# Six-axis robot arm for large panels

**Who and why**
- System integrators who build handling and inspection cells. They need one arm that picks large flat panels, stands them up and lays them down, and that also takes heavier tools of their own.
- Product: a floor-mounted six-axis industrial robot arm with a suction frame gripper.

**What it must do**
- Carry 210 kg, gripper included, with its centre up to 200 mm beyond the tool flange.
- Bring the wrist centre 2.3 m out from the turning axis.
- Serve the full circle, with no dead angle.
- Give a gripped panel a quarter turn either way.
- Top speed: 75°/s on the three main axes, 110°/s at the wrist.
- Repeatability ±0.3 mm.
- Grip panels from 1.0 × 0.7 m, up to 35 kg, flat or on edge. A panel stays on if air or power fails.

**What it must fit**
- Floor plate: M20 anchors at (±335, ±265) and (±265, ±335) mm, 16 mm locating pins at (325, 325) and (−325, −325).
- Tool flange ISO 9409-1-125-6-M10.
- Base within 900 × 900 mm, sockets included.
- Complete arm under 1,600 kg, liftable by crane.
- 400 V three-phase, 9 kW mean; air at 6 bar. The cabinet stands apart.

**Duty and safety**
- Factory hall, 5 to 40 °C, two shifts.
- To ISO 10218-1: if the control fails, the three main axes stop mechanically from full speed and load. Parts used up in this may be renewed.
- Grease is changed from outside.

**Business**
- 300 a year.
- Price to the integrator 45,000 euros, so at most 30,000 to build, without cabinet.
- We are a machine works with an iron and aluminium foundry. We have no tooth grinder and no money for permanent dies.

**Design reasoning**

**What 210 kg does at full stretch**

I start with the lengths. Axis 2 sits 312 mm ahead of the turning axis and 670 mm up. The link arm is 1,075 mm long, and the wrist centre lies 1,255 mm along the forearm and 235 mm off axis 3, so 1,277 mm away in a line. With the link arm 76° forward the wrist centre reaches 312 + 1,043 + 1,277 = 2,632 mm. The surplus over 2.3 m buys height: at 2.3 m out, the wrist can still rise to about 1.9 m.

The load's centre is 240 + 200 = 440 mm from axis 5, so that axis holds 210 × 9.81 × 0.44 = 906 N m, about 950 with the wrist's own weight. Axis 4 sees much the same with the wrist bent sideways. From axis 3 the lever is 1.717 m: 3,537 N m for the load, and an estimated 5,220 N m with the arm. On axis 2 I estimate 12,000 N m.

Axis 2 decides the layout. Through a reducer of 210 at 80% efficiency, 12,000 N m asks 71 N m of a motor without pause. A 5.5 kW servo gives 35. A counterweight worth 7,200 N m on a 0.5 m lever would weigh 1,470 kg, which uses up the mass limit. A gas cylinder is compact but needs recharging. I take steel springs: three nested coils, 69 N/mm together, in a can that swings on trunnions behind the shoulder. Their rod pulls a pin 245 mm from axis 2. With the link arm upright the pull passes through the axis and has no lever. At 76° forward the springs are compressed by 430 mm and pull with just under 30 kN on 243 mm, or 7,200 N m. The worst remainder, at 28° of lean, is 5,720 N m by estimate; the motor gives 35 × 210 × 0.8 = 5,880, and I rate the axis at 5,800.

**Keeping weight off axis 3**

Axis 3 has the same motor and a reducer of 190. Its rating is 5,300 N m, so only 80 are spare. One wrist motor weighs 11.7 kg. At the wrist it would add 11.7 × 9.81 × 1.277 = 147 N m. All three therefore sit at the elbow, almost over axis 3, and drive through three concentric shafts.

The same 80 N m choose the forearm's material. The plain tube alone, 66 mm outside radius and 53 inside over 689 mm, would be 15 kg heavier in iron and add 86 N m. So it is cast in A356 aluminium. Warmed by 40 K it outgrows the steel shafts by 0.3 mm. I locate each shaft at the wrist only, and leave its rear bearing 1 mm to slide.

The other large links are ductile iron, sand-cast round cores. Welding base and carousel would mean many plates to cut, fixture and anneal; at 300 a year patterns pay and dies don't. The link arm is a closed box with 16 mm walls. At its waist, 258 × 149 mm, 12 kN m gives about 15 MPa, taken as a plain box. The room inside also carries the harness.

**Drives without a tooth grinder**

I buy cycloidal reducers for all six axes, for low play. Axes 1 to 3 share one motor size and axes 4 to 6 another, which keeps price and spares down. Top speed is 3,000 rpm over the ratio: 95, 85 and 95°/s on the main axes. The wrist does 125, 125 and 190°/s.

Spur pairs ahead of reducers 1, 4, 5 and 6 let me place motors beside the shafts. We can't grind teeth, so the gears are hobbed and case-hardened with 0.12 mm of extra gap each. On axis 1 that is 0.24 mm at a radius of 139 mm, divided by 35.6 in the reducer: 0.14 mm at the flange at full reach, out of the 0.6 mm that ±0.3 allows. The reducers' own play comes on top.

Axes 4 and 5 give 11 N m × 141 × 0.8 = 1,240 N m and 11 × 139.5 × 0.8 = 1,230 N m, against about 950. The wrist body's head stands in a forked swing housing. A bevel pair drives reducer 5. Axis 6 must pass the head, so its train runs through a bevel pair, a 76:39 spur pair under a side cover, and a last bevel pair.

**A full circle that still ends in a hard stop**

A fixed stop on axis 1 would cost angle: a 50 mm dog and a 108 mm crush tube at 278 mm radius already take 33°. Instead the dog pushes a slider along a 40 mm bar, 64 mm either side of centre. The axis is free for ±180°, and a degree later an aluminium tube in the slider meets a lug on the base and folds. I estimate 5.7 kJ at full speed, reach and load, or 79 kN over 72 mm. With a 3 mm wall the tube would fold at about 70 kN and take 5.0 kJ, and the slider's friction would have to take the rest. So the wall is 3.5 mm. The force grows at least with the power 1.5 of the wall: 70 × (3.5 / 3)^1.5 = 88 kN, or 6.3 kJ by the tube alone. Its first fold asks up to 105 kN. That puts at most about 220 MPa into the dog's root and 160 into the lugs', and ductile iron yields at about 250.

Axes 2 and 3 end on turned steel cups, 44 and 24 mm across, crushed between a flank of the link arm and a cast block. By estimate they fold at 170 and 95 kN and take 6 and 3 kJ. They are cheap, and after a hit they are renewed.

**Lines and panel**

Power and signal enter at the back of the base through two sockets of different size, so their plugs can't be swapped. The harness rises through an 85 mm bore in axis 1; 780 mm of it take the half turn, 230° a metre. It arches behind the shoulder, passes a holder on the balancer's far ear, climbs inside the link arm and crosses to the forearm in a loop of 215 mm radius.

The gripper is a bolted frame of sawn aluminium bars with twenty 50 mm cups. At −0.6 bar each cup holds 118 N, so 2,360 N flat, and 1,180 N on edge at a friction of one half. A 35 kg panel weighs 343 N. The cups span 850 × 590 mm. Non-return valves keep the vacuum when air or power fails, for as long as leakage lets them, so a second valve has to blow the panel off.

**Order of assembly and service**

Base, reducer 1 and the stop come first, then the carousel. The link arm goes in with reducers 2 and 3 already screwed on, followed by the preloaded balancer and the elbow housing. The wrist is built and shimmed on the bench with its shafts, the forearm slides over them, and the whole bolts to the elbow. The wrist motors go in from behind, so the gears on the three shafts are stepped in size and each pinion passes those behind its own by at least 1 mm. Plugs for changing grease are reached from outside; reducer 4 is sealed for life. The base has four M20 threads for eye bolts.

**Check against the brief**

- Payload: to be tested. By estimate axis 2 holds 5,720 of 5,800 N m and axis 3 5,220 of 5,300. Margins are about 1.5%, so the first arm gets a load test.
- Reach: met, 2,632 mm.
- Full circle: met, ±180°.
- Quarter turn of the panel: met, with nothing over. The gripper's conduit limits axes 4 and 6 to ±90°.
- Speed: to be tested with full load. The gearing gives 85°/s at the slowest main axis and 125°/s at the wrist, but the large motors give full rated torque only to 1,500 rpm, so top speed is for short moves.
- Repeatability: to be tested, once the play of all six axes is added up at full reach.
- Panels: size and weight met, with 3.4 times the weight on edge at rest. In motion, the usual factor of two on edge leaves 1,180 / 2 / 35 − 9.81 = 7 m/s², and the controller has yet to be set to keep to that; cups of 40 mm would leave 1.0. Staying on without air or power is not met. How long the cups hold then depends on leakage and is to be tested. Each circuit needs a vacuum reservoir beside its cups, sized by that test, though it slows gripping and release.
- Floor plate and tool flange: places met, with eight 22 mm holes for the M20 anchors, both pin holes, and six M10 on 125 mm. The fits aren't shown: the 16 mm pin holes have only general tolerances, and the flange's 80 mm centring and 10 mm pin hole have none. They need fits, and the floor pins' holes a closer distance.
- Base: met, 805 × 750 mm with sockets.
- Mass: met, 1,315 kg estimated; 100 kg more would still pass. Lifting by crane is not met. The base has threads for a crane's eye bolts, but they pull at the foot, so the arm could tip: it must hang from carousel or link arm, above the folded arm's centre of gravity. Both have eye threads, one M20 and two M16, but neither part's would carry the complete arm on slanting slings, so it needs stronger ones there. Still to be worked out are the folded pose, its centre of gravity, the slings' way past the forearm and the pull on each eye; how the arm balances on the slings is then to be tested.
- Supply: built for 400 V and 6 bar; 9 kW mean is an estimate, to be tested.
- Mechanical stops: to be tested, by crushing a tube and cups of each lot. On axis 1, by estimate, the tube alone takes 88 kN × 72 mm = 6.3 kJ, against 5.7. For axes 2 and 3 I still have to work out the energy at full speed, reach and load, and set it against their cups' 6 and 3 kJ.
- Hall temperature: the forearm's growth is provided for; two-shift life is to be worked out for springs, reducers and gears from a typical cycle, and then tested.
- Grease from outside: met, except for sealed reducer 4, which needs none.
- Build cost: not costed; castings, bought parts and hours must be added up against the 30,000 euros before release. Shared motors, sand castings, unground spur gears and sawn bars serve it.

Two more weak spots are mine. The spring bars see about 730 MPa of shear, or 840 with the coils' curvature, so they must be peened and set solid. The model doesn't call for that yet, and their fatigue is still unchecked. The balancer's far ear gives about 0.3 mm more than the near one at full pull, which the play in the rod's bushes doesn't quite take up. The side load left on them is to be worked out; if it's too high, the ear's box needs thicker walls.

I have yet to put the reservoirs, the stronger upper eyes, the missing fits and the springs' peening and setting into the model that follows, and won't release it without them.

design.py (build123d, millimetres) builds the pieces and their assembly, and ends with product, the parts list, where each made piece names the folder of its shop programs. Its other words: bodies: what moves as one, the first standing still; joins: how the copies of a body hold; joints: a tree, each at 0 in the pose drawn; stops: copies that meet at the end of a range; loops: pins that close a linkage; couples: gears, screws, belts and cables; followers: pushed along until they touch; springs: their two ends; cables: drawn only; order: each copy with the way it comes from, and how far; show: about six seconds of the product at work; stands: false if it is held, hung or bolted down; mounted: what a wall, door or bench holds; pushed: stays until it is moved on; yearly: how many are made in a year; spec: the ratings, loads, sizes and flows of such a product; drives: what moves each axis; tools: tool points with their payload; tolerances: datums, sizes and fits that matter, by piece. Part 1 of 5:

FILE: design.py
"""Six-axis industrial robot, 210 kg payload, with a spring balancer and a suction frame gripper."""

import math
from functools import cache
from typing import NamedTuple

from build123d import *


# ---------------------------------------------------------------- kinds of feature

PITCH = {3: 0.5, 4: 0.7, 5: 0.8, 6: 1, 8: 1.25, 10: 1.5, 12: 1.75, 16: 2, 20: 2.5, 24: 3}  # ISO 261
CAP_HEAD = {3: (5.5, 2.5), 4: (7, 3), 5: (8.5, 4), 6: (10, 5), 8: (13, 6), 10: (16, 8), 12: (18, 10), 16: (24, 14), 20: (30, 17)}  # ISO 4762: head, key


def top(x=0, y=0, z=0):
    return Plane((x, y, z), (1, 0, 0), (0, 0, 1))


def under(x=0, y=0, z=0):
    return Plane((x, y, z), (1, 0, 0), (0, 0, -1))


def near(x=0, y=0, z=0):
    return Plane((x, y, z), (1, 0, 0), (0, -1, 0))


def far(x=0, y=0, z=0):
    return Plane((x, y, z), (1, 0, 0), (0, 1, 0))


def rear(x=0, y=0, z=0):
    return Plane((x, y, z), (0, 1, 0), (1, 0, 0))


def front(x=0, y=0, z=0):
    return Plane((x, y, z), (0, 1, 0), (-1, 0, 0))


def drafted(on, point, angle, height):
    """A plane on the side of a pad that rises from a plane: above a point of its outline, where that faces toward an angle."""
    return Plane(on.location * Pos(*point) * Rot(0, 0, angle) * Rot(0, -DRAFT, 0) * rear(z=height).location)


def polar(radius, angle):
    return radius * math.cos(math.radians(angle)), radius * math.sin(math.radians(angle))


def ring(circle, count, only=None):
    """Spots on a bolt circle, the first half a step past the x axis."""
    return [polar(circle / 2, (k + 0.5) * 360 / count) for k in only or range(count)]


def grid(xs, ys):
    return [(x, y) for x in xs for y in ys]


def both(size):
    return -size, size


class Holes(NamedTuple):
    """Drilled holes in a face. Tapped ones are drilled two pitches deeper; sunk is a counterbore's diameter and depth, fine a fine pitch;
    rim and lead are chamfers at the counterbore's edge and at the hole's own; shielded are the spots whose rim stays square, since a wall keeps hands off it."""
    on: Plane
    spots: list
    d: float
    depth: float
    tapped: bool = False
    sunk: tuple = (0, 0)
    fine: float = 0
    rim: float = 0
    lead: float = 0
    shielded: list = ()

    @property
    def pitch(self):
        return self.fine or PITCH[self.d]

    def places(self, grip=0):
        """Where the screws' heads bear, over a clamped thickness."""
        return [self.on.location * Pos(x, y, grip - self.sunk[1]) for x, y in self.spots]

    def threads(self):
        return [{"male": False, "d": self.d, "pitch": self.pitch, "from": list(p.position), "to": list((p * Pos(0, 0, -self.depth)).position)} for p in self.places()]


def tapped(on, spots, d, depth, fine=0, **more):
    return Holes(on, spots, d, depth, True, fine=fine, **more)


def ports(on, spots, depth):
    return tapped(on, spots, PLUG_THREAD, depth, FINE_PITCH)


class Seat(NamedTuple):
    """A machined round seat with a lead-in, opened out from the hole that is there before."""
    on: Plane
    d: float
    depth: float
    before: float = 0
    lead: float = 0.8


class Turned(NamedTuple):
    """Steps (diameter, length) along z from start, outside and inside."""
    outside: list
    inside: list = []
    start: float = 0
    edge: float = 0.6


class Spur(NamedTuple):
    module: float
    teeth: int
    start: float
    width: float

    @property
    def tip(self):
        return self.module * (self.teeth + 2)


class Strip(NamedTuple):
    """A bent strip: flat lengths between right-angle bends (1 up, -1 down); holes are (leg, along, across, diameter)."""
    thick: float
    width: float
    legs: list
    folds: list
    holes: list


class Flat(NamedTuple):
    """The seat of a head on a drafted side, cut upright with the side of an end mill between two heights."""
    skin: Plane
    depth: float
    width: float
    low: float
    high: float

    @property
    def on(self):
        normal = Vector(self.skin.z_dir.X, self.skin.z_dir.Y).normalized()
        return Plane(self.skin.origin - normal * self.depth, self.skin.x_dir, normal)


class Buffer(NamedTuple):
    """A steel cup that folds when its mouth is struck; lever is its distance from the axis that it stops."""
    d: float
    bore: float
    length: float
    lever: float

    @property
    def steps(self):
        return Turned([(self.d, self.length)], [(self.bore, self.length - BUFFER_SEAT)], -self.length, LEAD_IN)


class Land(NamedTuple):
    """A cast block whose front side carries a buffer or a mark. Its foot's origin lies under that side, with x pointing out of it."""
    foot: Plane
    width: float
    depth: float
    height: float

    def side(self, below_top):
        return drafted(self.foot, (0, 0), 0, self.height - below_top)


def rim_land(on, radius, angle, height, width=40, depth=12):
    return Land(Plane(on.location * Rot(0, 0, angle) * Pos(radius, 0)), width, depth, height)


def abutment(joint, turn, flank, side, buffer, size):
    """The block behind a buffer. The link's flank, from its outer corner inward, meets that buffer once the link has turned so far; side: 1 if it leads a left turn."""
    outer, inner = (Vector(corner[:2]) for corner in flank)
    heading = (inner - outer).normalized()
    gap = buffer.length - (LINK_PARTING - joint.origin.Y) * math.tan(math.radians(DRAFT))
    facing = Rot(0, 0, turn) * Pos(outer + heading * (outer.length - buffer.lever)) * Rot(0, 0, math.degrees(math.atan2(heading.Y, heading.X)) - 90 * side)
    return Land(Plane(joint.location * facing * Pos(gap, 0) * Rot(0, 180, 0)), *size)


class Socket(NamedTuple):
    """A rectangular bulkhead connector: its place on the panel, the span of its screws, and its pins (diameter, spots)."""
    at: tuple
    span: float
    pins: list

    @property
    def screws(self):
        return grid(both(self.span / 2), both(16))

    @property
    def window(self):
        return self.span - 22, 35


class Motor(NamedTuple):
    frame: float
    flange: float
    length: float
    brake: float
    pilot: float
    circle: float
    hole: float
    shaft: float
    shaft_length: float
    key: tuple
    rotor: float
    bearing: tuple


class Reducer(NamedTuple):
    """A two-stage cycloidal reducer. z = 0 is the carrier's mounting face; the case's flange lies between flange_from and flange_to."""
    carrier: float
    body: float
    flange: float
    flange_from: float
    flange_to: float
    length: float
    bore: float
    carrier_ring: tuple
    case_ring: tuple
    ratio: float

    @property
    def grease_ways(self):
        return grid([0], both(0.3 * self.carrier))


class Slot(NamedTuple):
    """A round-ended slot along x, sunk into a face."""
    on: Plane
    length: float
    width: float
    depth: float


def dowel_hole(on, screw_ring):
    """A reducer's hole between two screws of a ring, for a dowel of the screws' size."""
    circle, _, d = screw_ring
    return Holes(on, [(circle / 2, 0)], d, DOWEL_LENGTH[d] / 2 + 1)


def dowel_slot(on, screw_ring):
    """The pilot centres a link on its reducer, so the dowel that clocks it goes into a radial slot."""
    hole = dowel_hole(on, screw_ring)
    return Slot(Plane(hole.places()[0]), hole.d + 2, hole.d + PILOT_PLAY, hole.depth)


# ---------------------------------------------------------------- axes

SHOULDER_AHEAD, SHOULDER_HEIGHT = 312, 670
LINK_LENGTH, ELBOW_OFFSET, FOREARM_REACH, FLANGE_REACH = 1075, 235, 1255, 240
LEAN, DIP = 33, 3  # the link arm leans back from upright; the forearm points below level
LEAN_RANGE = (-76, 60)
ELBOW_RANGE = (22, 272)  # between link arm and forearm
BEND_RANGE = 125
OVERRUN = 2  # from the controller's limit to the buffers of axes 2 and 3
DRESSED_TURN = 90  # the cell's soft limit on axes 4 and 6 while the tool conduit is fitted

DRAFT, STOCK = 1.5, 3  # of the castings
PILOT_PLAY, SLIP = 0.04, 0.03  # on the diameter
LEAD_IN = 0.4
EDGE_BREAK, SPOT_DEPTH = 0.5, 2  # on the castings' machined edges that a hand meets; of a spot face in the cast skin
FLAT_RUN_OUT = 9  # the radius that the end mill leaves beside a flat
RING_FIT, SEAT_FIT = 0.012, 0.04  # interference under a ball bearing's tight ring; the second for plain rings, and in aluminium
RING_PLAY, HUB_FIT = 0.02, 0.015  # play at a bearing's sliding ring; interference in the keyed hubs that carry a ring
BACKLASH = 0.12  # the spur gears' flanks stay as hobbed and hardened, for want of a tooth grinder
DOWEL_LENGTH = {8: 16, 12: 30}
CENTRE = [(0, 0)]

# ---------------------------------------------------------------- bought drives

LARGE_MOTOR = Motor(176, 18, 225, 22, 114.3, 200, 13.5, 35, 79, (10, 3, 40), 112, (40, 80, 18))
WRIST_MOTOR = Motor(130, 12, 180, 20, 110, 145, 9, 24, 55, (8, 3, 32), 80, (30, 62, 16))
ENCODER_D, ENCODER_LENGTH = 76, 50
TERMINAL_BOX, TERMINAL_HEIGHT, RATING_PLATE = 52, 36, (32, 54)
POWER_SOCKET, ENCODER_SOCKET, SOCKET_LENGTH = 30, 24, 10
FRAME_FLUTE, FLUTE_APART, FRAME_PANEL, NUT_FLUTES = (8, 3), 64, (42, 58, 2), 10

REDUCER_1 = Reducer(360, 400, 460, 82, 120, 128, 121, (300, 12, 16), (430, 24, 12), 35.61)  # its seat lies within the mill's travel
REDUCER_2 = Reducer(310, 330, 384, 90, 120, 140, 62, (272, 16, 16), (358, 20, 12), 210)
REDUCER_3 = Reducer(276, 292, 344, 63, 93, 121, 62, (252, 16, 12), (318, 18, 12), 190)
REDUCER_4 = Reducer(176, 204, 244, 48, 66, 76, 65, (146, 12, 10), (224, 12, 8), 57)
REDUCER_5 = Reducer(160, 184, 220, 42, 78, 84, 46, (124, 16, 10), (202, 12, 8), 63)  # the frame of the RV-125N class
REDUCER_6 = Reducer(136, 160, 196, 32, 50, 58, 31, (98, 12, 8), (178, 12, 8), 105)
# The reducers' screws are drawn to 70% of yield: M8 28, M10 45, M12 65, M16 121 kN. At a friction of 0.15 the weaker ring of axes 1 to 6 then holds
# 27000, 35000, 14700, 5600, 5100 and 2500 N m; a dowel backs up each of axes 1, 3 and 6. Twice the standing moment puts 22 kN on the turntable's worst screw.
GREASE_WAY = 14

# O-rings (bore, cord, z) round the reducers' pilots, or at z = 0 in the carrier's face inside its screws; squeezed by 17 to 25%
CASE_RINGS = {REDUCER_1: [(395, 3, 124)], REDUCER_2: [(325, 3, 130)], REDUCER_3: [(287, 3, 103)], REDUCER_5: [(181, 2, 36), (181, 2, 81)], REDUCER_6: [(157, 2, 54)]}
CARRIER_RINGS = {REDUCER_1: [(240, 3, 0)], REDUCER_2: [(240, 3, 0)], REDUCER_3: [(226, 3, 0)], REDUCER_5: [(157, 2, 3)]}
GROOVE_WIDTH, GROOVE_DEPTH = 1.35, 0.8  # in cords
# The flat joints of motors, cable sleeve, forearm, bevel cartridge, idler sleeve and gear cover, and all plugs, are closed with liquid sealant, which is not drawn

BEARINGS = {"6007": (35, 62, 14), "6013": (65, 100, 18), "6806": (30, 42, 7), "6807": (35, 47, 7), "6809": (45, 58, 7),
            "6812": (60, 78, 10), "6824": (120, 150, 16), "6916": (80, 110, 16), "7004": (20, 42, 12), "GE40": (40, 62, 22)}  # ISO 15 and ISO 12240: bore, outside, width
BALL_PROUD = 3  # the inner ring of a GE40 is 28 wide
CAGED, RACE_GROOVE, RACE_PLAY = ("7004", "6807"), 1.6, 0.06
INPUT_SEAL, SLEEVE_SEAL, CHEEK_SEAL, MOTOR_SEAL = (60, 80, 10), (95, 120, 12), (80, 100, 7), (30, 42, 6)  # ISO 6194; each opens toward its grease
# The elbow's gear room is shut by a seal round the outer shaft and one in the rear end of each tube, the wrist's by one round the middle shaft.
# All four run on ground tracks on the dry side of every keyway
ROOT_SEAL, TUBE_SEALS, CARTRIDGE_SEAL = (50, 80, 8), {4: (35, 42, 4), 5: (20, 26, 4)}, (35, 72, 10)
KEY, KEY_LENGTH, KEY_SUNK, KEYWAY = 6, 20, 3.5, 2.8  # DIN 6885 for 20 mm; the thin-walled shafts take the same key
PLUG_THREAD, PLUG_LENGTH, FINE_PITCH = 10, 8, 1  # DIN 908 M10x1
UNION_THREAD, UNION_LENGTH = 20, 22
# The buffers of axis 2 fold at about 170 kN and take 6 kJ, those of axis 3 at 95 kN and take 3 kJ.
# Each stops its axis from full speed, reach and load without the brake, and is then renewed.
LARGE_BUFFER, SMALL_BUFFER, BUFFER_SEAT = Buffer(44, 38, 56, 238), Buffer(24, 19, 50, 212), 6
BUFFER_HOLE = Holes(top(), CENTRE, 6.6, BUFFER_SEAT)
ZERO_MARK, ZERO_TICK = (30, 12, 1), (0.15, 8, 0.3)  # a pair on each axis, bonded at calibration with their ticks in line

# ---------------------------------------------------------------- base

FOOT, FOOT_HEIGHT, FOOT_CORNER, FOOT_PAD, FOOT_RELIEF = 750, 36, 60, 140, 4
DECK_UNDER, DECK, DECK_RIM = 140, 180, 188
BASE_OUTSIDE = [(0, 20), (335, 20), (335, 34), (318, 38, 20), (240, 170, 80), (233, 250, 6), (214, 250, 6), (210, 184, 5), (200, 184), (198, DECK_RIM),
                (172, DECK_RIM), (171, DECK + STOCK), (0, DECK + STOCK)]
BASE_RIB, BASE_RIB_SECTION = 26, [(218, 30), (410, 30), (410, 42), (228, 215), (218, 215)]
BASE_ROOM = [(0, 0), (312, 0), (230, DECK_UNDER, 30), (0, DECK_UNDER)]
PANEL_X, PANEL_Z, PANEL_BOX, PANEL_WINDOW = 395, 98, (352, 158), (296, 110)
PASSAGE_MOUTH, PASSAGE = rear(300, 0, 92), (296, 88)
PANEL, PANEL_THICK = (344, 148), 6
SLEEVE = Turned([(95 - PILOT_PLAY, 10), (135, 8), (95, 207)], [(85, 225)], start=-10, edge=1.5)
PANEL_FACE = rear(PANEL_X, 0, PANEL_Z)
ANCHOR_HOLES = Holes(top(z=FOOT_HEIGHT), grid(both(335), both(265)) + grid(both(265), both(335)), 22, FOOT_HEIGHT, sunk=(42, SPOT_DEPTH),
                     rim=EDGE_BREAK, lead=EDGE_BREAK, shielded=grid([335], both(265)))  # two lie against the stop's lugs
DECK_HOLES = Holes(under(z=DECK_UNDER), ring(*REDUCER_1.carrier_ring[:2]), 17.5, DECK_RIM - DECK_UNDER, sunk=(28, 5))
SLEEVE_SPOTS = ring(116, 4)
SLEEVE_TAPS = tapped(top(z=DECK), SLEEVE_SPOTS, 6, 12)
RISER_TAP = tapped(under(z=DECK_UNDER), [(95, 6)], 8, 15)  # its clamp keeps the twist of axis 1 from the sockets' contacts
PANEL_TAPS = tapped(PANEL_FACE, grid((-161, 0, 161), both(66)), 6, 14)
DECK_SEATS = [Seat(top(z=DECK_RIM), REDUCER_1.carrier, DECK_RIM - DECK, 88), Seat(top(z=DECK), 95, 12, 88)]
DATUM_HOLES = Holes(top(z=FOOT_HEIGHT), [(v, v) for v in both(325)], 16, FOOT_HEIGHT, lead=EDGE_BREAK)  # for the floor plate's two locating pins
LIFTING_TAPS = tapped(top(z=FOOT_HEIGHT), grid(both(190), both(335)), 20, FOOT_HEIGHT - FOOT_RELIEF,
                      sunk=ANCHOR_HOLES.sunk, rim=EDGE_BREAK, lead=EDGE_BREAK)  # for fork pockets, or eye bolts DIN 580 of 1200 kg each
BASE_LAND = rim_land(top(z=60), 290, 90, 186, 52, 74)
DRAIN_THREAD, DRAIN_PITCH, DRAIN_LENGTH = 20, 1.5, 14  # DIN 908 M20x1.5
DRAIN_FLAT = Flat(BASE_LAND.side(84), 1.5, BASE_LAND.width, 147, 225)
BASE_DRAIN = tapped(DRAIN_FLAT.on, CENTRE, DRAIN_THREAD, 18, DRAIN_PITCH)
DRAIN_WAYS = [Holes(BASE_DRAIN.on, CENTRE, DRAIN_THREAD - DRAIN_PITCH, 177), Holes(top(z=DECK), REDUCER_1.grease_ways[1:], GREASE_WAY, 24)]

# The carousel's dog pushes a slider along a bar, so axis 1 is free for half a turn either way. A degree further on, one of the slider's two tubes meets a lug.
# The tube folds at about 88 kN over 72 mm, or 14 degrees, and by itself stops the arm from full speed, reach and load. It is then renewed.
STOP_LINE, STOP_BORE, STOP_PLAY, STOP_TRAVEL = far(290, 0, 215), 40, 0.2, 64
STOP_BED, STOP_GAP, FOLD_ROOM = 180, 0.5, (46, 6)  # the milled bed keeps the slider upright; a trough along it leaves room for the folds
SLIDER, CRUSH_TUBE, TUBE_SUNK = (70, 100, 66), (60, 53, 108), 6
SLIDER_MIDDLE = STOP_LINE.origin.Z - STOP_BED - STOP_GAP - SLIDER[1] / 2
LUG_FACE = STOP_TRAVEL + SLIDER[2] / 2 + CRUSH_TUBE[2] - TUBE_SUNK
STOP_LUG, STOP_LUG_AT, STOP_LUG_TOP, STOP_BAR_LENGTH = (90, 74, 14), 207, 246, 476
STOP_BAR = Turned([(STOP_BORE - STOP_PLAY, STOP_BAR_LENGTH)], start=-STOP_BAR_LENGTH / 2, edge=1)
LUG_ROOM, LUG_ROOM_Z, LUG_ROOM_REACH = (56, 112, 12), 100, 222
SLIDER_SEATS = [Seat(on.offset(SLIDER[2] / 2), CRUSH_TUBE[0] + STOP_PLAY, TUBE_SUNK) for on in (top(), under())]
SLIDER_BORE = Seat(SLIDER_SEATS[0].on.offset(-TUBE_SUNK), STOP_BORE, SLIDER[2] - 2 * TUBE_SUNK + 1)
FOLD_STARTERS = [Holes(on(z=CRUSH_TUBE[2] - 16).offset(CRUSH_TUBE[0] / 2), CENTRE, 12, CRUSH_TUBE[0]) for on in (rear, far)]  # they keep the first fold under 105 kN
STOP_BAR_HOLES = [Holes(on(*STOP_LINE.origin).offset(STOP_LUG_AT + STOP_LUG[1] / 2), CENTRE, STOP_BORE, 48) for on in (near, far)]
STOP_SCREW_TAP = tapped(top(STOP_LINE.origin.X, -LUG_FACE - 20, STOP_LUG_TOP), CENTRE, 12, 13)  # its screw stands in a cross hole of the bar, and takes the slider's friction in shear
STOP_SCREW_HOLE = Holes(near(0, -STOP_BORE / 2, STOP_SCREW_TAP.on.origin.Y), CENTRE, 14, 18)

# The sockets differ in size, so their leads can't be swapped. Power, size 24B: a module a motor with three 40 A pins and four 10 A pins,
# two of them for the brake; earth on the frame. Signal, size 16B: 72 crimp pins for 0.14 to 2.5 mm2.
MODULE_XS, SIGNAL_XS, SOCKET_X, SOCKET_PITCH = [14.6 * (k - 2.5) for k in range(6)], [6 * (k - 5.5) for k in range(12)], -82, 72
MOTOR_SOCKET = Socket((SOCKET_X, -SOCKET_PITCH / 2), 130, [(4, grid(MODULE_XS, (-10, 0, 10))), (1.6, grid([x + u for x in MODULE_XS for u in both(4)], both(5)))])
SIGNAL_SOCKET = Socket((SOCKET_X, SOCKET_PITCH / 2), 103, [(1.6, grid(SIGNAL_XS, [5 * (k - 2.5) for k in range(6)]))])
SOCKETS, SOCKET_WIDTH = [MOTOR_SOCKET, SIGNAL_SOCKET], 43
AIR_INLET, EARTH_STUD = (5, 24), (5, -24)
DOOR_AT, DOOR, DOOR_THICK, DOOR_WINDOW, DOOR_SCREWS = 88, (132, 86), 2, (104, 70), grid(both(59), both(30))
BOARD, BOARD_THICK, BOARD_HOLES, BOARD_PLUG, STANDOFF = (96, 62), 1.6, grid(both(43), both(26)), (-38, 0), 8
CELL_X, CELL_Y = -10, 11  # the plus pins of the two AA holders
CELL_PEGS = [(CELL_X + x, row + y) for row in both(CELL_Y) for x, y in ((2.75, 6), (49.23, -6))]

# ---------------------------------------------------------------- carousel

TABLE_UNDER, TABLE_TOP, TABLE_RADIUS, GEAR_ROOF, HUB_TOP = DECK + REDUCER_1.flange_to, 360, 285, 337, 385
TABLE_SECTION = [(51, GEAR_ROOF), (84, GEAR_ROOF), (86, 341), (193, 341), (196, 338), (197, TABLE_UNDER), (229, TABLE_UNDER), (233, 312), (TABLE_RADIUS - 2, 312), (TABLE_RADIUS, 314),
                 (TABLE_RADIUS - 2, 342, 10), (250, TABLE_TOP, 20), (96, TABLE_TOP, 8), (88, HUB_TOP, 6), (51, HUB_TOP)]
CENTRE_TEETH, PINION_TEETH = Spur(2.5, 111, 0, 24), Spur(2.5, 21, 134, 26)
CENTRE_GEAR_Z, CENTRE_GEAR_SPOTS = 309, ring(152, 6)
CENTRE_GEAR = Turned([(CENTRE_TEETH.tip, CENTRE_TEETH.width), (128, GEAR_ROOF - CENTRE_GEAR_Z - CENTRE_TEETH.width)],  # the 6824's inner ring stands on the collar
                     [(120 + PILOT_PLAY, GEAR_ROOF - CENTRE_GEAR_Z)])
CENTRE_GEAR_HOLES = Holes(top(z=CENTRE_TEETH.width), CENTRE_GEAR_SPOTS, 9, CENTRE_TEETH.width, sunk=(15, 7))
TABLE_PINION = Turned([(INPUT_SEAL[0], 84), (42, 46), (PINION_TEETH.tip, PINION_TEETH.width)], [(LARGE_MOTOR.shaft, 75), (11, 64), (18, 17)], start=4)
END_SCREW_SEAT = 143
MOTOR_1_AT = polar(CENTRE_TEETH.module * (CENTRE_TEETH.teeth + PINION_TEETH.teeth) / 2, -83)
PEDESTAL_TOP, PEDESTAL_D, PEDESTAL_FLANGE, PEDESTAL_BORE = 470, 128, (182, 22), 68
WALL_NEAR, WALL_PARTING, WALL_FAR, CHEEK_NEAR = 45, 75, 105, 12
WALL_OUTLINE = [(-372, 345), (-476, 565), (-200, 834), (-70, 818, 6), (-70, 840, 8), (100, 840, 8), (100, 778, 8), (362, 750, 70),
                (440, 680, 70), (262, 345)]
WALL_POCKET = [(-98, 425, 12), (-98, 692, 12), (236, 692, 12), (246, 610, 70), (302, 562, 12), (226, 425, 20)]
CHEEK_OUTLINE = [(-362, 345), (-470, 575), (-312, 700), (-114, 700), (-114, 345)]
FAR_POCKET = [(-350, 368, 12), (-394, 472, 12), (-312, 452, 60), (-200, 482, 100), (-128, 556, 40), (-60, 580, 20), (-25, 640, 30), (-25, 735, 12), (215, 700, 12),
              (262, 668, 12), (322, 560, 20), (290, 505, 12), (160, 368, 12)]
CHEEK_POCKET = [(-343, 379, 12), (-376, 457, 10), (-312, 441, 60), (-195, 472, 100), (-138, 529, 10), (-138, 379, 12)]
CHEEK_FOOT, CHEEK_FOOT_UNDER = [(-386, 103, 20), (-386, -40, 40), (-200, -170), (-200, 103)], 328
CHEEK_RIBS, CHEEK_RIB = (-345, -222), [(-52, 355), (-20, 500), (30, 500), (30, 355)]
SHOULDER_FACE, MOTOR_2_PAD, CARRIER_2 = -8, -15, 35
SHOULDER_DRUM = [(34, SHOULDER_FACE), (158, SHOULDER_FACE, 4), (164, -19, 3), (176, -19, 3), (181, -30, 4), (201, -30, 10), (204, WALL_PARTING), (203, 106), (201, 108),
                 (175, 108), (173, 106), (171, CARRIER_2 + 14), (168, CARRIER_2 + 10), (150, CARRIER_2 + 10), (149, CARRIER_2 + STOCK), (116, CARRIER_2 + STOCK), (112, 28), (34, 28)]
MOTOR_PAD, MOTOR_PAD_CORNER = 186, 30
EYE_LUG, EYE_HOLE = [(-495, 775), (-548, 690, 22), (-505, 640), (-470, 700)], (-526, 694)
TRUNNION_X, BALANCER_Y, EAR = 359, 262, 60
FAR_EAR = 2 * BALANCER_Y - WALL_FAR
# The far ear stands on a cored box. At the springs' full pull it gives 0.3 mm more than the wall, which the play in the rod's bushes all but takes up.
EAR_BOX, EAR_ROOM = [(50, 320, 12), (250, 320, 16), (343, 505, 16), (50, 380, 12)], [(64, 334, 8), (241, 334, 12), (313, 477, 12), (64, 371, 8)]
EAR_OUTLINE = [(36, 306, 16), (258, 306, 20), (452, 690, 60), (330, 770, 60), (36, 388, 20)]
EAR_POCKET = [(98, 424, 8), (346, 530, 12), (368, 592, 12), (264, 640, 12)]
DRUM_RIB, DRUM_RIB_ANGLES, DRUM_RIB_Y = 220, (-2, 50), -12
DOG_RIB, DOG_RIB_X = (110, 26), -305
STOP_DOG, STOP_DOG_X, STOP_DOG_UNDER = (76, 50), -278, 250
SHOULDER_MARK = 109  # the angle at which the zero marks of axis 2 meet, with the link arm upright
DRUM_LAND = rim_land(far(-SHOULDER_AHEAD, WALL_PARTING, SHOULDER_HEIGHT), 206, -SHOULDER_MARK, 31)
TABLE_LAND = far(0, TABLE_RADIUS + 1, 325)

MOTOR_1_FACE = top(*MOTOR_1_AT, PEDESTAL_TOP)
MOTOR_2_FACE = near(-SHOULDER_AHEAD, MOTOR_2_PAD, SHOULDER_HEIGHT)
TRUNNION_FACES = [near(TRUNNION_X, WALL_NEAR - 4, SHOULDER_HEIGHT), far(TRUNNION_X, FAR_EAR + EAR + 4, SHOULDER_HEIGHT)]
TRUNNION_PAD, TRUNNION_SPOTS = 102, ring(74, 4)


def motor_seats(on):
    """The pilot of a large motor, and the lip seal's seat behind it."""
    return [Seat(on, LARGE_MOTOR.pilot, 6, PEDESTAL_BORE), Seat(on.offset(-6), INPUT_SEAL[1], 14, PEDESTAL_BORE)]


def motor_taps(on):
    return tapped(on, ring(LARGE_MOTOR.circle, 4), 12, 22)


TABLE_SEATS = [Seat(under(z=TABLE_UNDER), REDUCER_1.body, 10, 392), Seat(under(z=GEAR_ROOF), BEARINGS["6824"][1] + RING_PLAY, 16, 102), Seat(under(z=GEAR_ROOF + 16), 138, 2, 102, 0),
               Seat(under(z=GEAR_ROOF + 18), SLEEVE_SEAL[1], SLEEVE_SEAL[2], 102)]
TABLE_SCREWS = [3, 4, 5, 6, 7, 8, 14, 15, 16, 20, 21, 22, 23]  # wall, cheek and pedestal stand over the reducer's other holes
TABLE_HOLES = Holes(top(z=TABLE_TOP), ring(*REDUCER_1.case_ring[:2], only=TABLE_SCREWS), 13.5, TABLE_TOP - TABLE_UNDER, sunk=(20, SPOT_DEPTH),
                    rim=EDGE_BREAK, shielded=ring(*REDUCER_1.case_ring[:2], only=[3, 4, 16, 20]))  # four lie under the ear's box and the pedestal's flange
TABLE_SLOT = dowel_slot(under(z=TABLE_UNDER), REDUCER_1.case_ring)
SCREW_WELL, SCREW_WELLS = 32, TABLE_HOLES.spots[:2]  # two of the screws go in through the roof of the ear's box
WALL_EYE_TAP = tapped(top(-25, WALL_PARTING, 840), CENTRE, 20, 36, sunk=(42, SPOT_DEPTH), rim=2 * EDGE_BREAK, lead=EDGE_BREAK)  # for an eye bolt DIN 580
FOOT_EDGE = Vector(CHEEK_FOOT[2]) - Vector(CHEEK_FOOT[1][:2])
EARTH_FLAT = Flat(drafted(top(z=CHEEK_FOOT_UNDER), Vector(CHEEK_FOOT[2]) - FOOT_EDGE * 2 / 3, math.degrees(math.atan2(-FOOT_EDGE.X, FOOT_EDGE.Y)), 14),
                  STOCK, 14, CHEEK_FOOT_UNDER - 1, CHEEK_FOOT_UNDER + 22)
FOOT_EARTH_TAP = tapped(EARTH_FLAT.on, CENTRE, 6, 12)
TABLE_GREASE = ports(top(z=TABLE_TOP), [(-110, -70), (125, -50)], 22)
SHOULDER_SEAT = Seat(far(-SHOULDER_AHEAD, CARRIER_2 + 10, SHOULDER_HEIGHT), REDUCER_2.carrier, 10, 222)
SHOULDER_HOLES = Holes(near(-SHOULDER_AHEAD, SHOULDER_FACE, SHOULDER_HEIGHT), ring(*REDUCER_2.carrier_ring[:2]), 17.5, 48, sunk=(26, 16), rim=EDGE_BREAK)
SHOULDER_GREASE = ports(SHOULDER_HOLES.on, [(0, -104)], 36)  # the outlet of reducer 2
TRUNNION_SEATS = [Seat(on, 50, EAR + 6, 40) for on in TRUNNION_FACES]
TRUNNION_TAPS = [tapped(on, TRUNNION_SPOTS, 8, 20) for on in TRUNNION_FACES]
WALL_HOLES = Holes(near(y=WALL_NEAR), [EYE_HOLE, (-84, 796), (285, 692), (150, 468)], 9, WALL_FAR - WALL_NEAR)  # they take the fixture's studs
EAR_HOLES = Holes(far(y=FAR_EAR + EAR), [(x, -z) for x, z in WALL_HOLES.spots[2:]], WALL_HOLES.d, EAR)  # for the same studs
CLAMP_FACE = near(12, WALL_NEAR, 816)
CLAMP_TAPS = tapped(CLAMP_FACE, grid(both(68), [0]), 6, 16)
HARNESS_CLAMP = Strip(3, 44, [22, 68, 96, 68, 22], [1, -1, -1, 1], [(0, 11, 0, 7), (4, 11, 0, 7)])
STAY_TAPS = tapped(near(236, WALL_NEAR, 736), grid([0], both(14)), 6, 16)
HARNESS_STAY = Strip(3, 72, [56, 42, 36], [1, -1], [(0, 12, -22, 7), (0, 12, 6, 7), (2, 22, -14, 9), (2, 22, 14, 9)])
# A holder on the far ear's rear edge carries the harness clear of the base, and takes the twist of axis 2
EAR_EDGE = Vector(EAR_OUTLINE[2][:2]) - Vector(EAR_OUTLINE[1][:2])
EAR_HOLDER_SPOT = Vector(EAR_OUTLINE[1][:2]) + EAR_EDGE.normalized() * 130
EAR_HOLDER_TAP = tapped(drafted(far(y=FAR_EAR + EAR / 2), (EAR_HOLDER_SPOT.X, -EAR_HOLDER_SPOT.Y), math.degrees(math.atan2(EAR_EDGE.X, EAR_EDGE.Y)), 13), CENTRE, 8, 15)
TIE_WIDTH, WRAP_TIE, ELBOW_TIE, BUNDLE_TIE, WRAP_OFF_WALL = 4.8, 78, 56, 49, 40

# ---------------------------------------------------------------- link arm: origin on axis 2, z toward axis 3

LINK_NEAR, LINK_EDGE, LINK_CROWN, LINK_WALL, LINK_LEAN_IN = 190, 14, 52, 16, 10
LINK_PARTING = LINK_NEAR + LINK_EDGE
LINK_ROWS = [(0, -182, 160, 344), (135, -191, 118, 346), (270, -195, 82, 346), (405, -194, 68, 343), (540, -189, 69, 339), (675, -180, 77, 335),
             (810, -170, 97, 331), (945, -160, 136, 328), (1075, -150, 162, 326)]  # z, front edge, rear edge, far side
HUB_FAR = 362
LOWER_HUB, UPPER_HUB = (198, HUB_FAR), (177, HUB_FAR)  # radius, far face
HUB_WINDOW, HUB_COVER, HUB_COVER_THICK, HUB_COVER_SPOTS = 170, 226, 4, ring(200, 6)
ELBOW_FACE, MOTOR_3_PAD, CARRIER_3 = 28, 22, 72
LINK_FACES = [near(y=CARRIER_2 + REDUCER_2.flange_to), near(0, CARRIER_3 + REDUCER_3.flange_to, LINK_LENGTH)]
HUB_FACES = [far(y=LOWER_HUB[1]), far(0, UPPER_HUB[1], LINK_LENGTH)]
HUB_FLOOR = 216
HUB_ROOF, HUB_LEDGE = 24, 18  # the ledge under a cover is cored thinner, so that it freezes with the walls round it
LUG_ROOT, LUG_TIP = 170, 270
# The flanks that strike the buffers are radial, or nearly so, and press them squarely
BACK_LUG, FRONT_LUG = ([polar(LUG_ROOT, flank), (*polar(LUG_TIP, flank), 8), (*polar(LUG_TIP, crest), 16), polar(LUG_ROOT, heel)]
                       for flank, crest, heel in ((80, 95, 107), (-100, -112, -146)))
SPARE_LUG = [polar(LUG_ROOT, 106), (*polar(290, 130), 16), polar(LUG_ROOT, 154)]
STOP_LUG_Y, SPARE_LUG_Y = 116, 160
FRONT_LUG_FAR = 240  # no beam lies behind this lug, so it runs on along the hub
ELBOW_STOP = [(2, -170), (-6, -239, 8), (96, -229, 10), (72, -154)]  # from axis 3
ELBOW_STOP_Y = 160
ELBOW_MARK = -20  # the angle at which the zero marks of axis 3 meet, with the forearm square to the link arm
LINK_LANDS = [rim_land(near(y=LINK_PARTING), 201, SHOULDER_MARK, 46), rim_land(near(0, LINK_PARTING, LINK_LENGTH), 180, ELBOW_MARK, 36)]
LIFTING_LANDS = [rim_land(far(0, LINK_PARTING, z), hub[0] + 14, angle, 56, 44, 22) for z, hub, angle in ((0, LOWER_HUB, 150), (LINK_LENGTH, UPPER_HUB, -135))]
LINK_EYE_TAPS = [tapped(land.side(22), CENTRE, 16, 36) for land in LIFTING_LANDS]  # for eye bolts DIN 580

# Each buffer of axes 2 and 3 is crushed between a flank of the link arm and a cast block; its screw only keeps it in place
SHOULDER_BLOCK, ELBOW_BLOCK = (72, 50, 89), (36, 48, 47)
SHOULDER_BLOCKS = [abutment(near(-SHOULDER_AHEAD, 80, SHOULDER_HEIGHT), side * OVERRUN - lean, lug[1::-1], side, LARGE_BUFFER, SHOULDER_BLOCK)
                   for lean, lug, side in zip(LEAN_RANGE, (FRONT_LUG, BACK_LUG), (1, -1))]
ELBOW_BLOCKS = [abutment(near(y=140), angle - 90 + side * OVERRUN, flank, side, SMALL_BUFFER, ELBOW_BLOCK)
                for angle, flank, side in zip(ELBOW_RANGE, (ELBOW_STOP[1::-1], ELBOW_STOP[2:]), (-1, 1))]
SHOULDER_BUFFER_TAPS, ELBOW_BUFFER_TAPS = ([tapped(block.side(buffer.d / 2 + 1), CENTRE, 6, 13) for block in blocks]
                                           for blocks, buffer in ((SHOULDER_BLOCKS, LARGE_BUFFER), (ELBOW_BLOCKS, SMALL_BUFFER)))
CRANK, CRANK_NEAR, CRANK_FACE, CRANK_BOSS = 245, 178, 243, 44
LINK_SEATS = [Seat(on, r.body, r.length - r.flange_to + 2, r.body - 2 * STOCK) for on, r in zip(LINK_FACES, (REDUCER_2, REDUCER_3))]
LINK_TAPS = [tapped(on, ring(*r.case_ring[:2]), 12, 24) for on, r in zip(LINK_FACES, (REDUCER_2, REDUCER_3))]
HUB_TAPS = [tapped(on, HUB_COVER_SPOTS, 6, HUB_LEDGE) for on in HUB_FACES]
HUB_STAY = Strip(3, 116, [46, 36], [1], [(0, 9, y, 7) for y in both(HUB_COVER_SPOTS[0][1])] + [(1, 22, 0, 9)])
FLOOR_HOLES = ports(far(y=HUB_FLOOR), grid(both(50), (0, -LINK_LENGTH)), 36)  # they take the fixture's studs, and are then plugged for good
LINK_GREASE = [ports(front(-hub[0], seat.on.origin.Y + seat.depth + 4, seat.on.origin.Z), CENTRE, 14) for seat, hub in zip(LINK_SEATS, (LOWER_HUB, UPPER_HUB))]  # the inlets of reducers 2 and 3
LINK_GREASE_WAYS = [Holes(port.on, CENTRE, PLUG_THREAD - FINE_PITCH, 52) for port in LINK_GREASE]
CRANK_SEAT = Seat(far(CRANK, CRANK_FACE), 40, 36)
CRANK_TAP = tapped(CRANK_SEAT.on.offset(-CRANK_SEAT.depth), CENTRE, 16, CRANK_FACE - CRANK_NEAR - CRANK_SEAT.depth)

# ---------------------------------------------------------------- balancer: origin on the trunnions, z to the rear

CAN_RADIUS, CAN_BORE, CAN_FLANGE, CAN_MOUTH, CAN_REAR, CAN_BOSS, CAN_WINDOW = 135, 123, 147, -322, 208, 153, 55
CAN_OUTSIDE = [(0, CAN_MOUTH), (CAN_FLANGE, CAN_MOUTH), (CAN_FLANGE, -294, 8), (CAN_RADIUS, -270, 20), (CAN_RADIUS, CAN_REAR - 6, 26), (100, CAN_REAR - 4), (97, CAN_REAR),
               (67, CAN_REAR), (63, CAN_REAR - 8), (0, CAN_REAR - 8)]
CAN_ROOM = [(0, CAN_MOUTH), (120.5, CAN_MOUTH), (120.5, -310), (CAN_BORE, -300), (CAN_BORE, 188, 8), (CAN_WINDOW, 188), (CAN_WINDOW, CAN_REAR), (0, CAN_REAR)]
ROD_D, ROD_LENGTH, EYE_REACH, EYE_RADIUS, EYE_WIDTH = 45, 516, 72, 44, 34
ROD_LEAD, ROD_PLAY = (1, 3), 0.1  # a cone at each end leads the rod through bushes and wiper
CAP_SPOTS, CAP_THICK, CAP_SPIGOT = ring(270, 12), 22, 4
CAN_FRONT, CAN_FLOOR = CAN_MOUTH - CAP_THICK, CAN_MOUTH + CAP_SPIGOT
CAN_SEAT = Seat(under(z=CAN_MOUTH), 2 * CAN_BORE, 6, 241)
CAN_BEARING_SEATS = [[Seat(on, BEARINGS["GE40"][1] - SEAT_FIT, 22), Seat(on.offset(-22), 54, BALL_PROUD + 1, lead=0)] for on in (near(y=-CAN_BOSS), far(y=CAN_BOSS))]
CAP_TAPS = tapped(CAN_SEAT.on, CAP_SPOTS, 8, 21)

# Together the springs give 69 N/mm: 13.8 kN with the link arm upright, 29.6 kN at full lean, where the bars see 750 MPa of shear at most.
SPRINGS = {"outer": (22, 238, 7.25), "middle": (18, 186, 9.5), "inner": (14, 142, 13)}  # wire, outside, active coils
SPRING_FREE = 680
SPRING_STEP, SPRING_PLAY = 4, 2  # each spring stands one step deeper in the cap, and on a spigot of the piston
SPRING_SUNK = {which: k * SPRING_STEP for k, which in enumerate(SPRINGS)}
CAP_WEB, GUIDE_D, GUIDE_FLANGE, GUIDE_SPOTS = CAP_SPIGOT + CAP_THICK - SPRING_SUNK["inner"], 66, (96, 16), ring(82, 4)
BALANCER_CAP = Turned([(CAN_SEAT.d - 0.2, CAP_SPIGOT), (2 * CAN_FLANGE, CAP_THICK)],
                      [(SPRINGS[which][1] + SPRING_PLAY, SPRING_STEP) for which in ("middle", "inner")] + [(GUIDE_D, CAP_WEB)], -CAP_SPIGOT, 1)
CAP_HOLES = [Holes(top(z=CAP_THICK), CAP_SPOTS, 9, CAP_THICK + 1), Holes(top(z=CAP_THICK), GUIDE_SPOTS + grid(both(53), [0]), 6.6, CAP_WEB + 1)]  # the last two let the can breathe
CAN_COVER, CAN_COVER_THICK = 190, 8
CAN_COVER_TAPS = tapped(top(z=CAN_REAR), grid(both(82), [0]) + grid([0], both(82)), 10, 20)
PISTON_THICK = 20
PISTON = Turned([(outside - 2 * wire - SPRING_PLAY, SPRING_STEP) for wire, outside, _ in reversed(SPRINGS.values())] + [(236, PISTON_THICK)],
                [(ROD_D + 0.1, 3 * SPRING_STEP), (22, PISTON_THICK)], start=-3 * SPRING_STEP, edge=1)
ROD_BUSH, ROD_WIPER = (50, 30), (ROD_D, 55, 7)  # ISO 3547 and ISO 6195
ROD_GUIDE = Turned([(GUIDE_D - PILOT_PLAY, CAP_WEB), GUIDE_FLANGE, (GUIDE_D, 150)], [ROD_WIPER[1:], ROD_BUSH, (47, 117), ROD_BUSH])
GUIDE_LENGTH = sum(length for _, length in ROD_GUIDE.outside)
GUIDE_TAPS = tapped(under(z=CAP_WEB), GUIDE_SPOTS, 6, GUIDE_FLANGE[1])
# By its flats the rod is drawn against the eye with 400 N m. That preloads the stud to 120 kN, four times the springs' pull.
ROD_FLATS, FLAT_LENGTH = [facing(x, 0, ROD_LENGTH - 32) for facing, x in zip((front, rear), both(18))], 24
STUD_IN_EYE, STUD_IN_ROD = 25, 40  # DIN 939
ROD_TAPS = [tapped(under(), CENTRE, 20, 44), tapped(top(z=ROD_LENGTH), CENTRE, 20, 38)]
EYE_SEATS = [Seat(top(z=EYE_WIDTH / 2), BEARINGS["GE40"][1] - SEAT_FIT, EYE_WIDTH / 2 + 11), Seat(top(z=-11), 56, EYE_WIDTH / 2 - 11, lead=0)]
EYE_TAP = tapped(rear(EYE_REACH), CENTRE, 20, 28)
TRUNNION_PIN = Turned([(96, 12), (50 - SLIP, 64.5), (40 + RING_FIT, 28.5)], start=-12, edge=1)  # 0.5 at each shoulder takes up the span's tolerance
TRUNNION_HOLES = Holes(under(z=-12), TRUNNION_SPOTS, 9, 12, sunk=(15, 4))
CRANK_PIN = Turned([(40 - 0.02, 67), (46, 8)], [(17.5, 75)], start=-34, edge=1)
CRANK_SPACER = Turned([(46, 5)], [(40.2, 5)])

# ---------------------------------------------------------------- elbow housing: origin on axis 3, the forearm toward -x

BOX_FRONT, BOX_REAR, BOX_NEAR, BOX_FAR, BOX_TOP, BOX_EDGE = -248, -105, -135, 154, 410, 9
ELBOW_PARTING, ELBOW_PAD, ROOT_BOSS = 60, 178, (266, 5)

MOTOR_LAND, TAIL_BOSS = (124, 14, 4), 58  # size, corner, height
BOX_OUTLINE = [(BOX_NEAR, -170), (BOX_NEAR, 255, 150), (-120, BOX_TOP - 5, 22), (ELBOW_PARTING, BOX_TOP, 60), (BOX_FAR + 12, 325, 40), (BOX_FAR + 12, 225, 40), (BOX_FAR, 205, 40), (BOX_FAR, -170)]
BOX_CHIN, CHIN_SLOPE = [(-260, -30), (-185, -108), (-95, -127)], 5
ELBOW_DRUM = [(34, ELBOW_FACE), (177, ELBOW_FACE, 12), (178, ELBOW_PARTING), (176, 118, 3), (153, 118, 3), (151, CARRIER_3 + 10, 4), (133, CARRIER_3 + 10),
              (132, CARRIER_3 + STOCK), (110, CARRIER_3 + STOCK), (106, 60), (34, 60)]
ELBOW_CLEARANCE = [(0, 40), (160, 40), (160, 112), (180, 112), (182, 180), (0, 180)]
GEAR_ROOM_FRONT, GEAR_ROOM_REAR, ROOT_PILOT = -216, -129, 190
GEAR_ROOM = [(-115, 102, 30), (-115, 255, 150), (-103, 388, 30), (56, 392, 50), (148, 316, 40), (148, 215, 30), (108, 190, 20), (108, 112, 30)]
AIR_ROOM, AIR_ROOM_Y = [(-224, 84, 12), (-125, 84, 12), (-125, -108, 12), (-180, -94, 40), (-224, -58, 20)], (-118, 136)
AIR_ROOM_WALL = [(0, 28), (172, 28, 30), (172, 92, 5), (197, 98, 5), (197, BOX_FAR), (0, BOX_FAR)]
AIR_Y, AIR_WINDOW, AIR_PAD = -52, 64, (110, 96)
# The shafts' gears grow toward the front, so each pinion passes those behind its own with 1 mm to spare.
SHAFT_TEETH, MOTOR_TEETH, WRIST_MODULE = {4: 67, 5: 62, 6: 57}, {4: 27, 5: 28, 6: 33}, 2
WRIST_MOTOR_AT = {axis: polar(WRIST_MODULE * (SHAFT_TEETH[axis] + MOTOR_TEETH[axis]) / 2, angle) for axis, angle in ((4, 120), (5, 240), (6, 9))}
GEAR_PLANE, GEAR_WIDTH = {4: -162, 5: -147, 6: -132}, 12  # the rear face of each shaft's teeth
SHAFT_SPURS = {axis: Spur(WRIST_MODULE, teeth, 0, GEAR_WIDTH) for axis, teeth in SHAFT_TEETH.items()}
SHAFT_SEAT = {4: 50, 5: 35, 6: 20}
# Each gear stops on its shaft's end. The roll gear has a set screw; the other two are shrunk on at 120 C, which puts no force on the bearings.
SHAFT_GEARS = {4: Turned([(SHAFT_SPURS[4].tip, GEAR_WIDTH), (74, 70), (65 + RING_FIT, 18)], [(60, 19), (58 + RING_PLAY, 9), (46, 4), (SHAFT_SEAT[4], 68)]),
               5: Turned([(SHAFT_SPURS[5].tip, GEAR_WIDTH), (56, 22), (49, 1), (45 + RING_FIT, 7)], [(40, 10), (30, 3), (SHAFT_SEAT[5], 29)], edge=0.4),
               6: Turned([(30 - RING_PLAY, 7), (33, 4), (SHAFT_SPURS[6].tip, GEAR_WIDTH), (34, 12)], [(17, 4), (SHAFT_SEAT[6], 31)], -11, 0.4)}
GEAR_SET_TAP = tapped(rear(SHAFT_GEARS[4].outside[1][0] / 2, 0, 52), CENTRE, 6, 13)
# Each pinion is shrunk onto its motor's keyed shaft, and an end screw clamps it against the shoulder with 12 kN.
# The roll pinion's teeth, the furthest out, are centred 63 from the flange: 810 N at the axis's peak put 51 N m on the motor, which allows 54.
PINION_HUB, PINION_NOSE, PINION_START, PINION_END, PINION_WASHER = 44, 38, 7, WRIST_MOTOR.shaft_length + 1, (30, 8.4, 5)
PINION_SPURS = {axis: Spur(WRIST_MODULE, MOTOR_TEETH[axis], BOX_REAR - x - 1, GEAR_WIDTH + 2) for axis, x in GEAR_PLANE.items()}
PINION_OVERHANG = {axis: s.start + s.width - PINION_END for axis, s in PINION_SPURS.items()}
WRIST_PINIONS = {axis: Turned([(PINION_HUB, s.start - PINION_START), (s.tip, s.width)] + [(PINION_NOSE, -over)] * (over < 0),
                              [(WRIST_MOTOR.shaft, PINION_END - PINION_START)] + [(PINION_WASHER[0] + 2, over)] * (over > 0), PINION_START, LEAD_IN)
                 for (axis, s), over in zip(PINION_SPURS.items(), PINION_OVERHANG.values())}
SIDE_PADS, SIDE_PAD, SIDE_PAD_X, SIDE_PAD_Y = (58, -40, 214), (112, 32), -182, BOX_NEAR - 6
SMALL_PAD, TOP_BOSSES = (-135, 9, 38, 54), [(-212, -70), (-144, -70)]
TOP_BOSS_TAPS = tapped(top(z=BOX_TOP + 10), TOP_BOSSES, 10, 19)  # for eye bolts DIN 580
SCOOP, SCOOP_RADIUS, SCOOP_DEPTH = front(-162, BOX_NEAR, SMALL_PAD[1]), 74, 4

MOTOR_3_FACE = near(y=MOTOR_3_PAD)
SIDE_PAD_FACE = near(SIDE_PAD_X, SIDE_PAD_Y)
ROOT_FACE = front(BOX_FRONT, 0, ELBOW_OFFSET)
AIR_FACE = front(BOX_FRONT - 6, AIR_Y, 28)
WRIST_MOTOR_FACES = {axis: rear(BOX_REAR, y, ELBOW_OFFSET + z) for axis, (y, z) in WRIST_MOTOR_AT.items()}
ROOT_SPOTS, AIR_SPOTS, AIR_PORTS = ring(248, 12), grid(both(44), both(37)), [(0, -15), (13, 15), (-13, 15)]
ELBOW_SEAT = Seat(far(y=CARRIER_3 + 10), REDUCER_3.carrier, 10, 210)
ELBOW_HOLES = Holes(near(y=ELBOW_FACE), ring(*REDUCER_3.carrier_ring[:2], only=range(-6, 6)), 13.5, 48, sunk=(20, 14), rim=EDGE_BREAK)  # the gearbox stands over the other four
ELBOW_SLOT = dowel_slot(far(y=CARRIER_3), REDUCER_3.carrier_ring)
DRUM_GREASE = ports(ELBOW_HOLES.on, [(99, 0)], 32)  # the outlet of reducer 3
ELBOW_LAND = rim_land(far(y=ELBOW_PARTING), 180.5, -ELBOW_MARK, 56)
ROOT_SEAT = Seat(ROOT_FACE, ROOT_PILOT, 8, ROOT_PILOT - 2 * STOCK)
TAIL_SEAT = Seat(rear(BOX_REAR, 0, ELBOW_OFFSET), BEARINGS["6806"][1] + RING_PLAY, BOX_REAR - GEAR_ROOM_REAR + 1)
ROOT_TAPS = tapped(ROOT_FACE, ROOT_SPOTS, 10, 22)
WRIST_MOTOR_SEATS = [Seat(on, WRIST_MOTOR.pilot, 7, 84) for on in WRIST_MOTOR_FACES.values()]
WRIST_MOTOR_TAPS = [tapped(on, ring(WRIST_MOTOR.circle, 4), 8, 16) for on in WRIST_MOTOR_FACES.values()]
AIR_TAPS = tapped(AIR_FACE, AIR_SPOTS, 6, 14)
AIR_WAYS = Holes(rear(BOX_REAR - MOTOR_LAND[2]), grid((-104, -84), [68]), 14, 24)
ELBOW_VENTS = Holes(rear(BOX_REAR - MOTOR_LAND[2], AIR_Y, 28), grid(both(16), both(14)), 8.5, 20)
PAD_TAPS = tapped(SIDE_PAD_FACE, grid(both(39), SIDE_PADS[:2]), 10, 12)
SMALL_PAD_TAPS = tapped(near(SMALL_PAD[0] - 8, SIDE_PAD_Y, SMALL_PAD[1]), grid([0], both(17)), 6, 10)
ELBOW_CLAMP_TAPS = tapped(near(SIDE_PAD_X, SIDE_PAD_Y, SIDE_PADS[2]), grid(both(29), [0]), 6, 16)
ELBOW_GREASE = ports(near(-179, BOX_NEAR - 2, 159), CENTRE, 22)
ELBOW_OUTLET = ports(near(-179, BOX_NEAR + 6, 345), CENTRE, 24)  # old grease and air leave the gear room here
ELBOW_CLAMP = Strip(3, 86, [30, 34, 62], [1, -1], [(0, 15, -29, 7), (0, 15, 29, 7), (2, 12, -33, 10), (2, 12, 33, 10), (2, 52, -33, 10), (2, 52, 33, 10)])

# ---------------------------------------------------------------- forearm: origin at its root, z toward the wrist

CARRIER_4 = 252  # from the wrist centre
FOREARM_LENGTH = FOREARM_REACH + BOX_FRONT - CARRIER_4 - REDUCER_4.flange_to
ROOT_FLANGE, ROOT_THICK, ROOT_SPIGOT = 137, 16, 6
FOREARM_CURVE = [(109, ROOT_THICK + 3), (101, 38), (76, 114), (68, 230), (66, 350), (66, 470), (71, 552), (94, 610), (119, 650)]
FOREARM_ROOM = [(90, 24), (63, 114), (55, 230), (53, 350), (53, 470), (58, 556), (80, 616), (97, 662)]
SEAL_BOSS = [(37, 29), (48, 29), (57, 21)]
POSTS, POST_D, POST_TOP = (244, 441), 28, 93
FOREARM_PAD = near(0, -126, FOREARM_LENGTH - 24)
BELLY_PAD, BELLY_FACE, BELLY_BOSSES = (26, 90), front(-69, 0, 345), grid([0], both(22))
ROOT_HOLES = Holes(top(z=ROOT_THICK + 2), ROOT_SPOTS, 11, ROOT_THICK + 2)
BEARING_FLOAT = 1  # the aluminium forearm outgrows the steel shafts by 0.3 mm when warm, so the outer ring of each shaft's rear bearing is free to slide
ROOT_BEARING_SEAT = Seat(under(z=-ROOT_SPIGOT), BEARINGS["6013"][1] + RING_PLAY, 20 + BEARING_FLOAT, 2 * SEAL_BOSS[0][0])
ROOT_SEAL_SEAT = Seat(ROOT_BEARING_SEAT.on.offset(-ROOT_BEARING_SEAT.depth), ROOT_SEAL[1], ROOT_SEAL[2] + 2, ROOT_BEARING_SEAT.before)
NOSE_SEAT = Seat(top(z=FOREARM_LENGTH), REDUCER_4.body, 12, 194)
NOSE_TAPS = tapped(NOSE_SEAT.on, ring(*REDUCER_4.case_ring[:2]), 8, 20)
POST_TAPS = tapped(rear(POST_TOP), grid([0], POSTS), 8, 20)
HOLDER_TAP, HOLDER_HEIGHT, HOLDER_STUD = tapped(rear(POST_TOP), [(0, 92)], 8, 15), 44, 12
BRACKET_SPOTS = grid(both(8), [0])
FOREARM_PAD_TAPS = tapped(FOREARM_PAD, BRACKET_SPOTS, 5, 12)
HOSE_BRACKET = Strip(2, 32, [30, 12, 36], [1, -1], [(0, 10, -8, 5.5), (0, 10, 8, 5.5), (2, 22, 0, 5.5)])
VALVE_PLATE, VALVE_PLATE_THICK, VALVE_BLOCK, VALVE_SPOTS = (256, 108), 4, (150, 80, 44), grid(both(55), [0])
VALVE_FOOT_SPOTS = [(-55, -30), (55, 30)]
VALVE_PORTS = [(-62, -22), (10, 22)]  # a hose between them feeds the valves' pilot air
VALVE_COVER = Strip(2, 262, [46, 112, 46], [1, 1], [(1, 56 + y, x, d) for spots, d in ((VALVE_SPOTS, 5.5), (VALVE_PORTS, 20)) for x, y in spots])

# Concentric shafts, from the wrist centre: stock diameter, bore, front end, rear end, length of the ground ends, key centres
SHAFTS = {4: (51, 40, 332, 1061, (30, 86), (347, 1041)), 5: (36, 23, 45, 1095, (38, 45), (57, 1078)), 6: (21, 0, 19, 1130, (25, 45), (32, 1112))}
# Two slit rings in grooves of the inner shaft steady it in the middle one; the pair then whirls at 4300 rpm, and turns at 1700
STEADY_RING, STEADY_AT = (22.7, 20, 15), (400, 760)

# ---------------------------------------------------------------- wrist: origin at its centre, the neck toward +x

NECK_RADIUS, HEAD_RADIUS, HEAD_NEAR, CARRIER_5 = 55, 86, -70, 70
WRIST_NECK = [(0, 0), (NECK_RADIUS, 0), (NECK_RADIUS, 205, 40), (99, 243, 6), (99, CARRIER_4 + 6), (0, CARRIER_4 + 6)]
WRIST_HEAD = [(0, HEAD_NEAR), (57, HEAD_NEAR, 10), (59, 0), (59, 28, 6), (HEAD_RADIUS, 48, 4), (HEAD_RADIUS, CARRIER_5 + 6), (0, CARRIER_5 + 6)]
NECK_ROOM = [(0, 0), (41.5, 0), (41.5, 46), (46, 52), (46, 196), (41, 204), (41, CARRIER_4 + 6), (0, CARRIER_4 + 6)]
HEAD_ROOM = [(0, HEAD_NEAR), (25, HEAD_NEAR), (25, -43), (43, -43, 5), (43, CARRIER_5 + 6), (0, CARRIER_5 + 6)]
NECK_PAD = near(150, -NECK_RADIUS - 8)
NECK_LAND, NECK_LAND_X, NECK_MARK_X = (50, 38), 138, 122
NECK_STOPS, NECK_STOP = [top(145, 0, NECK_RADIUS + 2), under(145, 0, -NECK_RADIUS - 2)], (44, 18)  # the swing housing lands on them past its range
CASE_4_FLAT = far(0, 100.5, 21)
ROLL_LAND = top(CARRIER_4 - 3, 0, CASE_4_FLAT.origin.Y).rotated((0, 0, 90))
COLLAR, COLLAR_SHIM, COLLAR_SPOTS = (118, 9), 1, ring(104, 4)  # the shim, and the spacers behind the mitres, are chosen to set the meshes
COLLAR_FLOOR = CARRIER_4 - COLLAR[1] - COLLAR_SHIM - 1
NECK_SEATS = [Seat(rear(CARRIER_4 + 6), REDUCER_4.carrier, 6, 82), Seat(rear(CARRIER_4), COLLAR[0] + 2, CARRIER_4 - COLLAR_FLOOR, 82), Seat(rear(COLLAR_FLOOR), 88, 43, 82)]
COLLAR_TAPS = tapped(rear(COLLAR_FLOOR), COLLAR_SPOTS, 5, 14)
COLLAR_HOLES = Holes(top(z=COLLAR_FLOOR + COLLAR_SHIM + COLLAR[1]), COLLAR_SPOTS, 5.5, COLLAR[1], sunk=(9.5, 5.5))
NECK_TAPS = tapped(rear(CARRIER_4), ring(*REDUCER_4.carrier_ring[:2]), 10, 17)
HEAD_SEATS = [Seat(far(y=CARRIER_5 + 6), REDUCER_5.carrier, 6, 86), Seat(near(y=HEAD_NEAR), 56, 29, 50)]
HEAD_TAPS = tapped(far(y=CARRIER_5), ring(*REDUCER_5.carrier_ring[:2]), 10, 22)
NECK_PAD_TAPS = tapped(NECK_PAD, [(y, x) for x, y in BRACKET_SPOTS], 5, 8)
CARTRIDGE = Turned([(86, 140), (88 - PILOT_PLAY, 44), COLLAR], [(78 + RING_PLAY, 10), (CARTRIDGE_SEAL[1], CARTRIDGE_SEAL[2] + 2), (68, 171)], start=58)
LARGE_MITRE, SMALL_MITRE, MITRE_MODULE = (30, 13), (20, 10), 2.5  # teeth, face width
LARGE_BACK, SMALL_BACK = (round(MITRE_MODULE * (teeth / 2 + math.sqrt(2)), 2) for teeth, _ in (LARGE_MITRE, SMALL_MITRE))
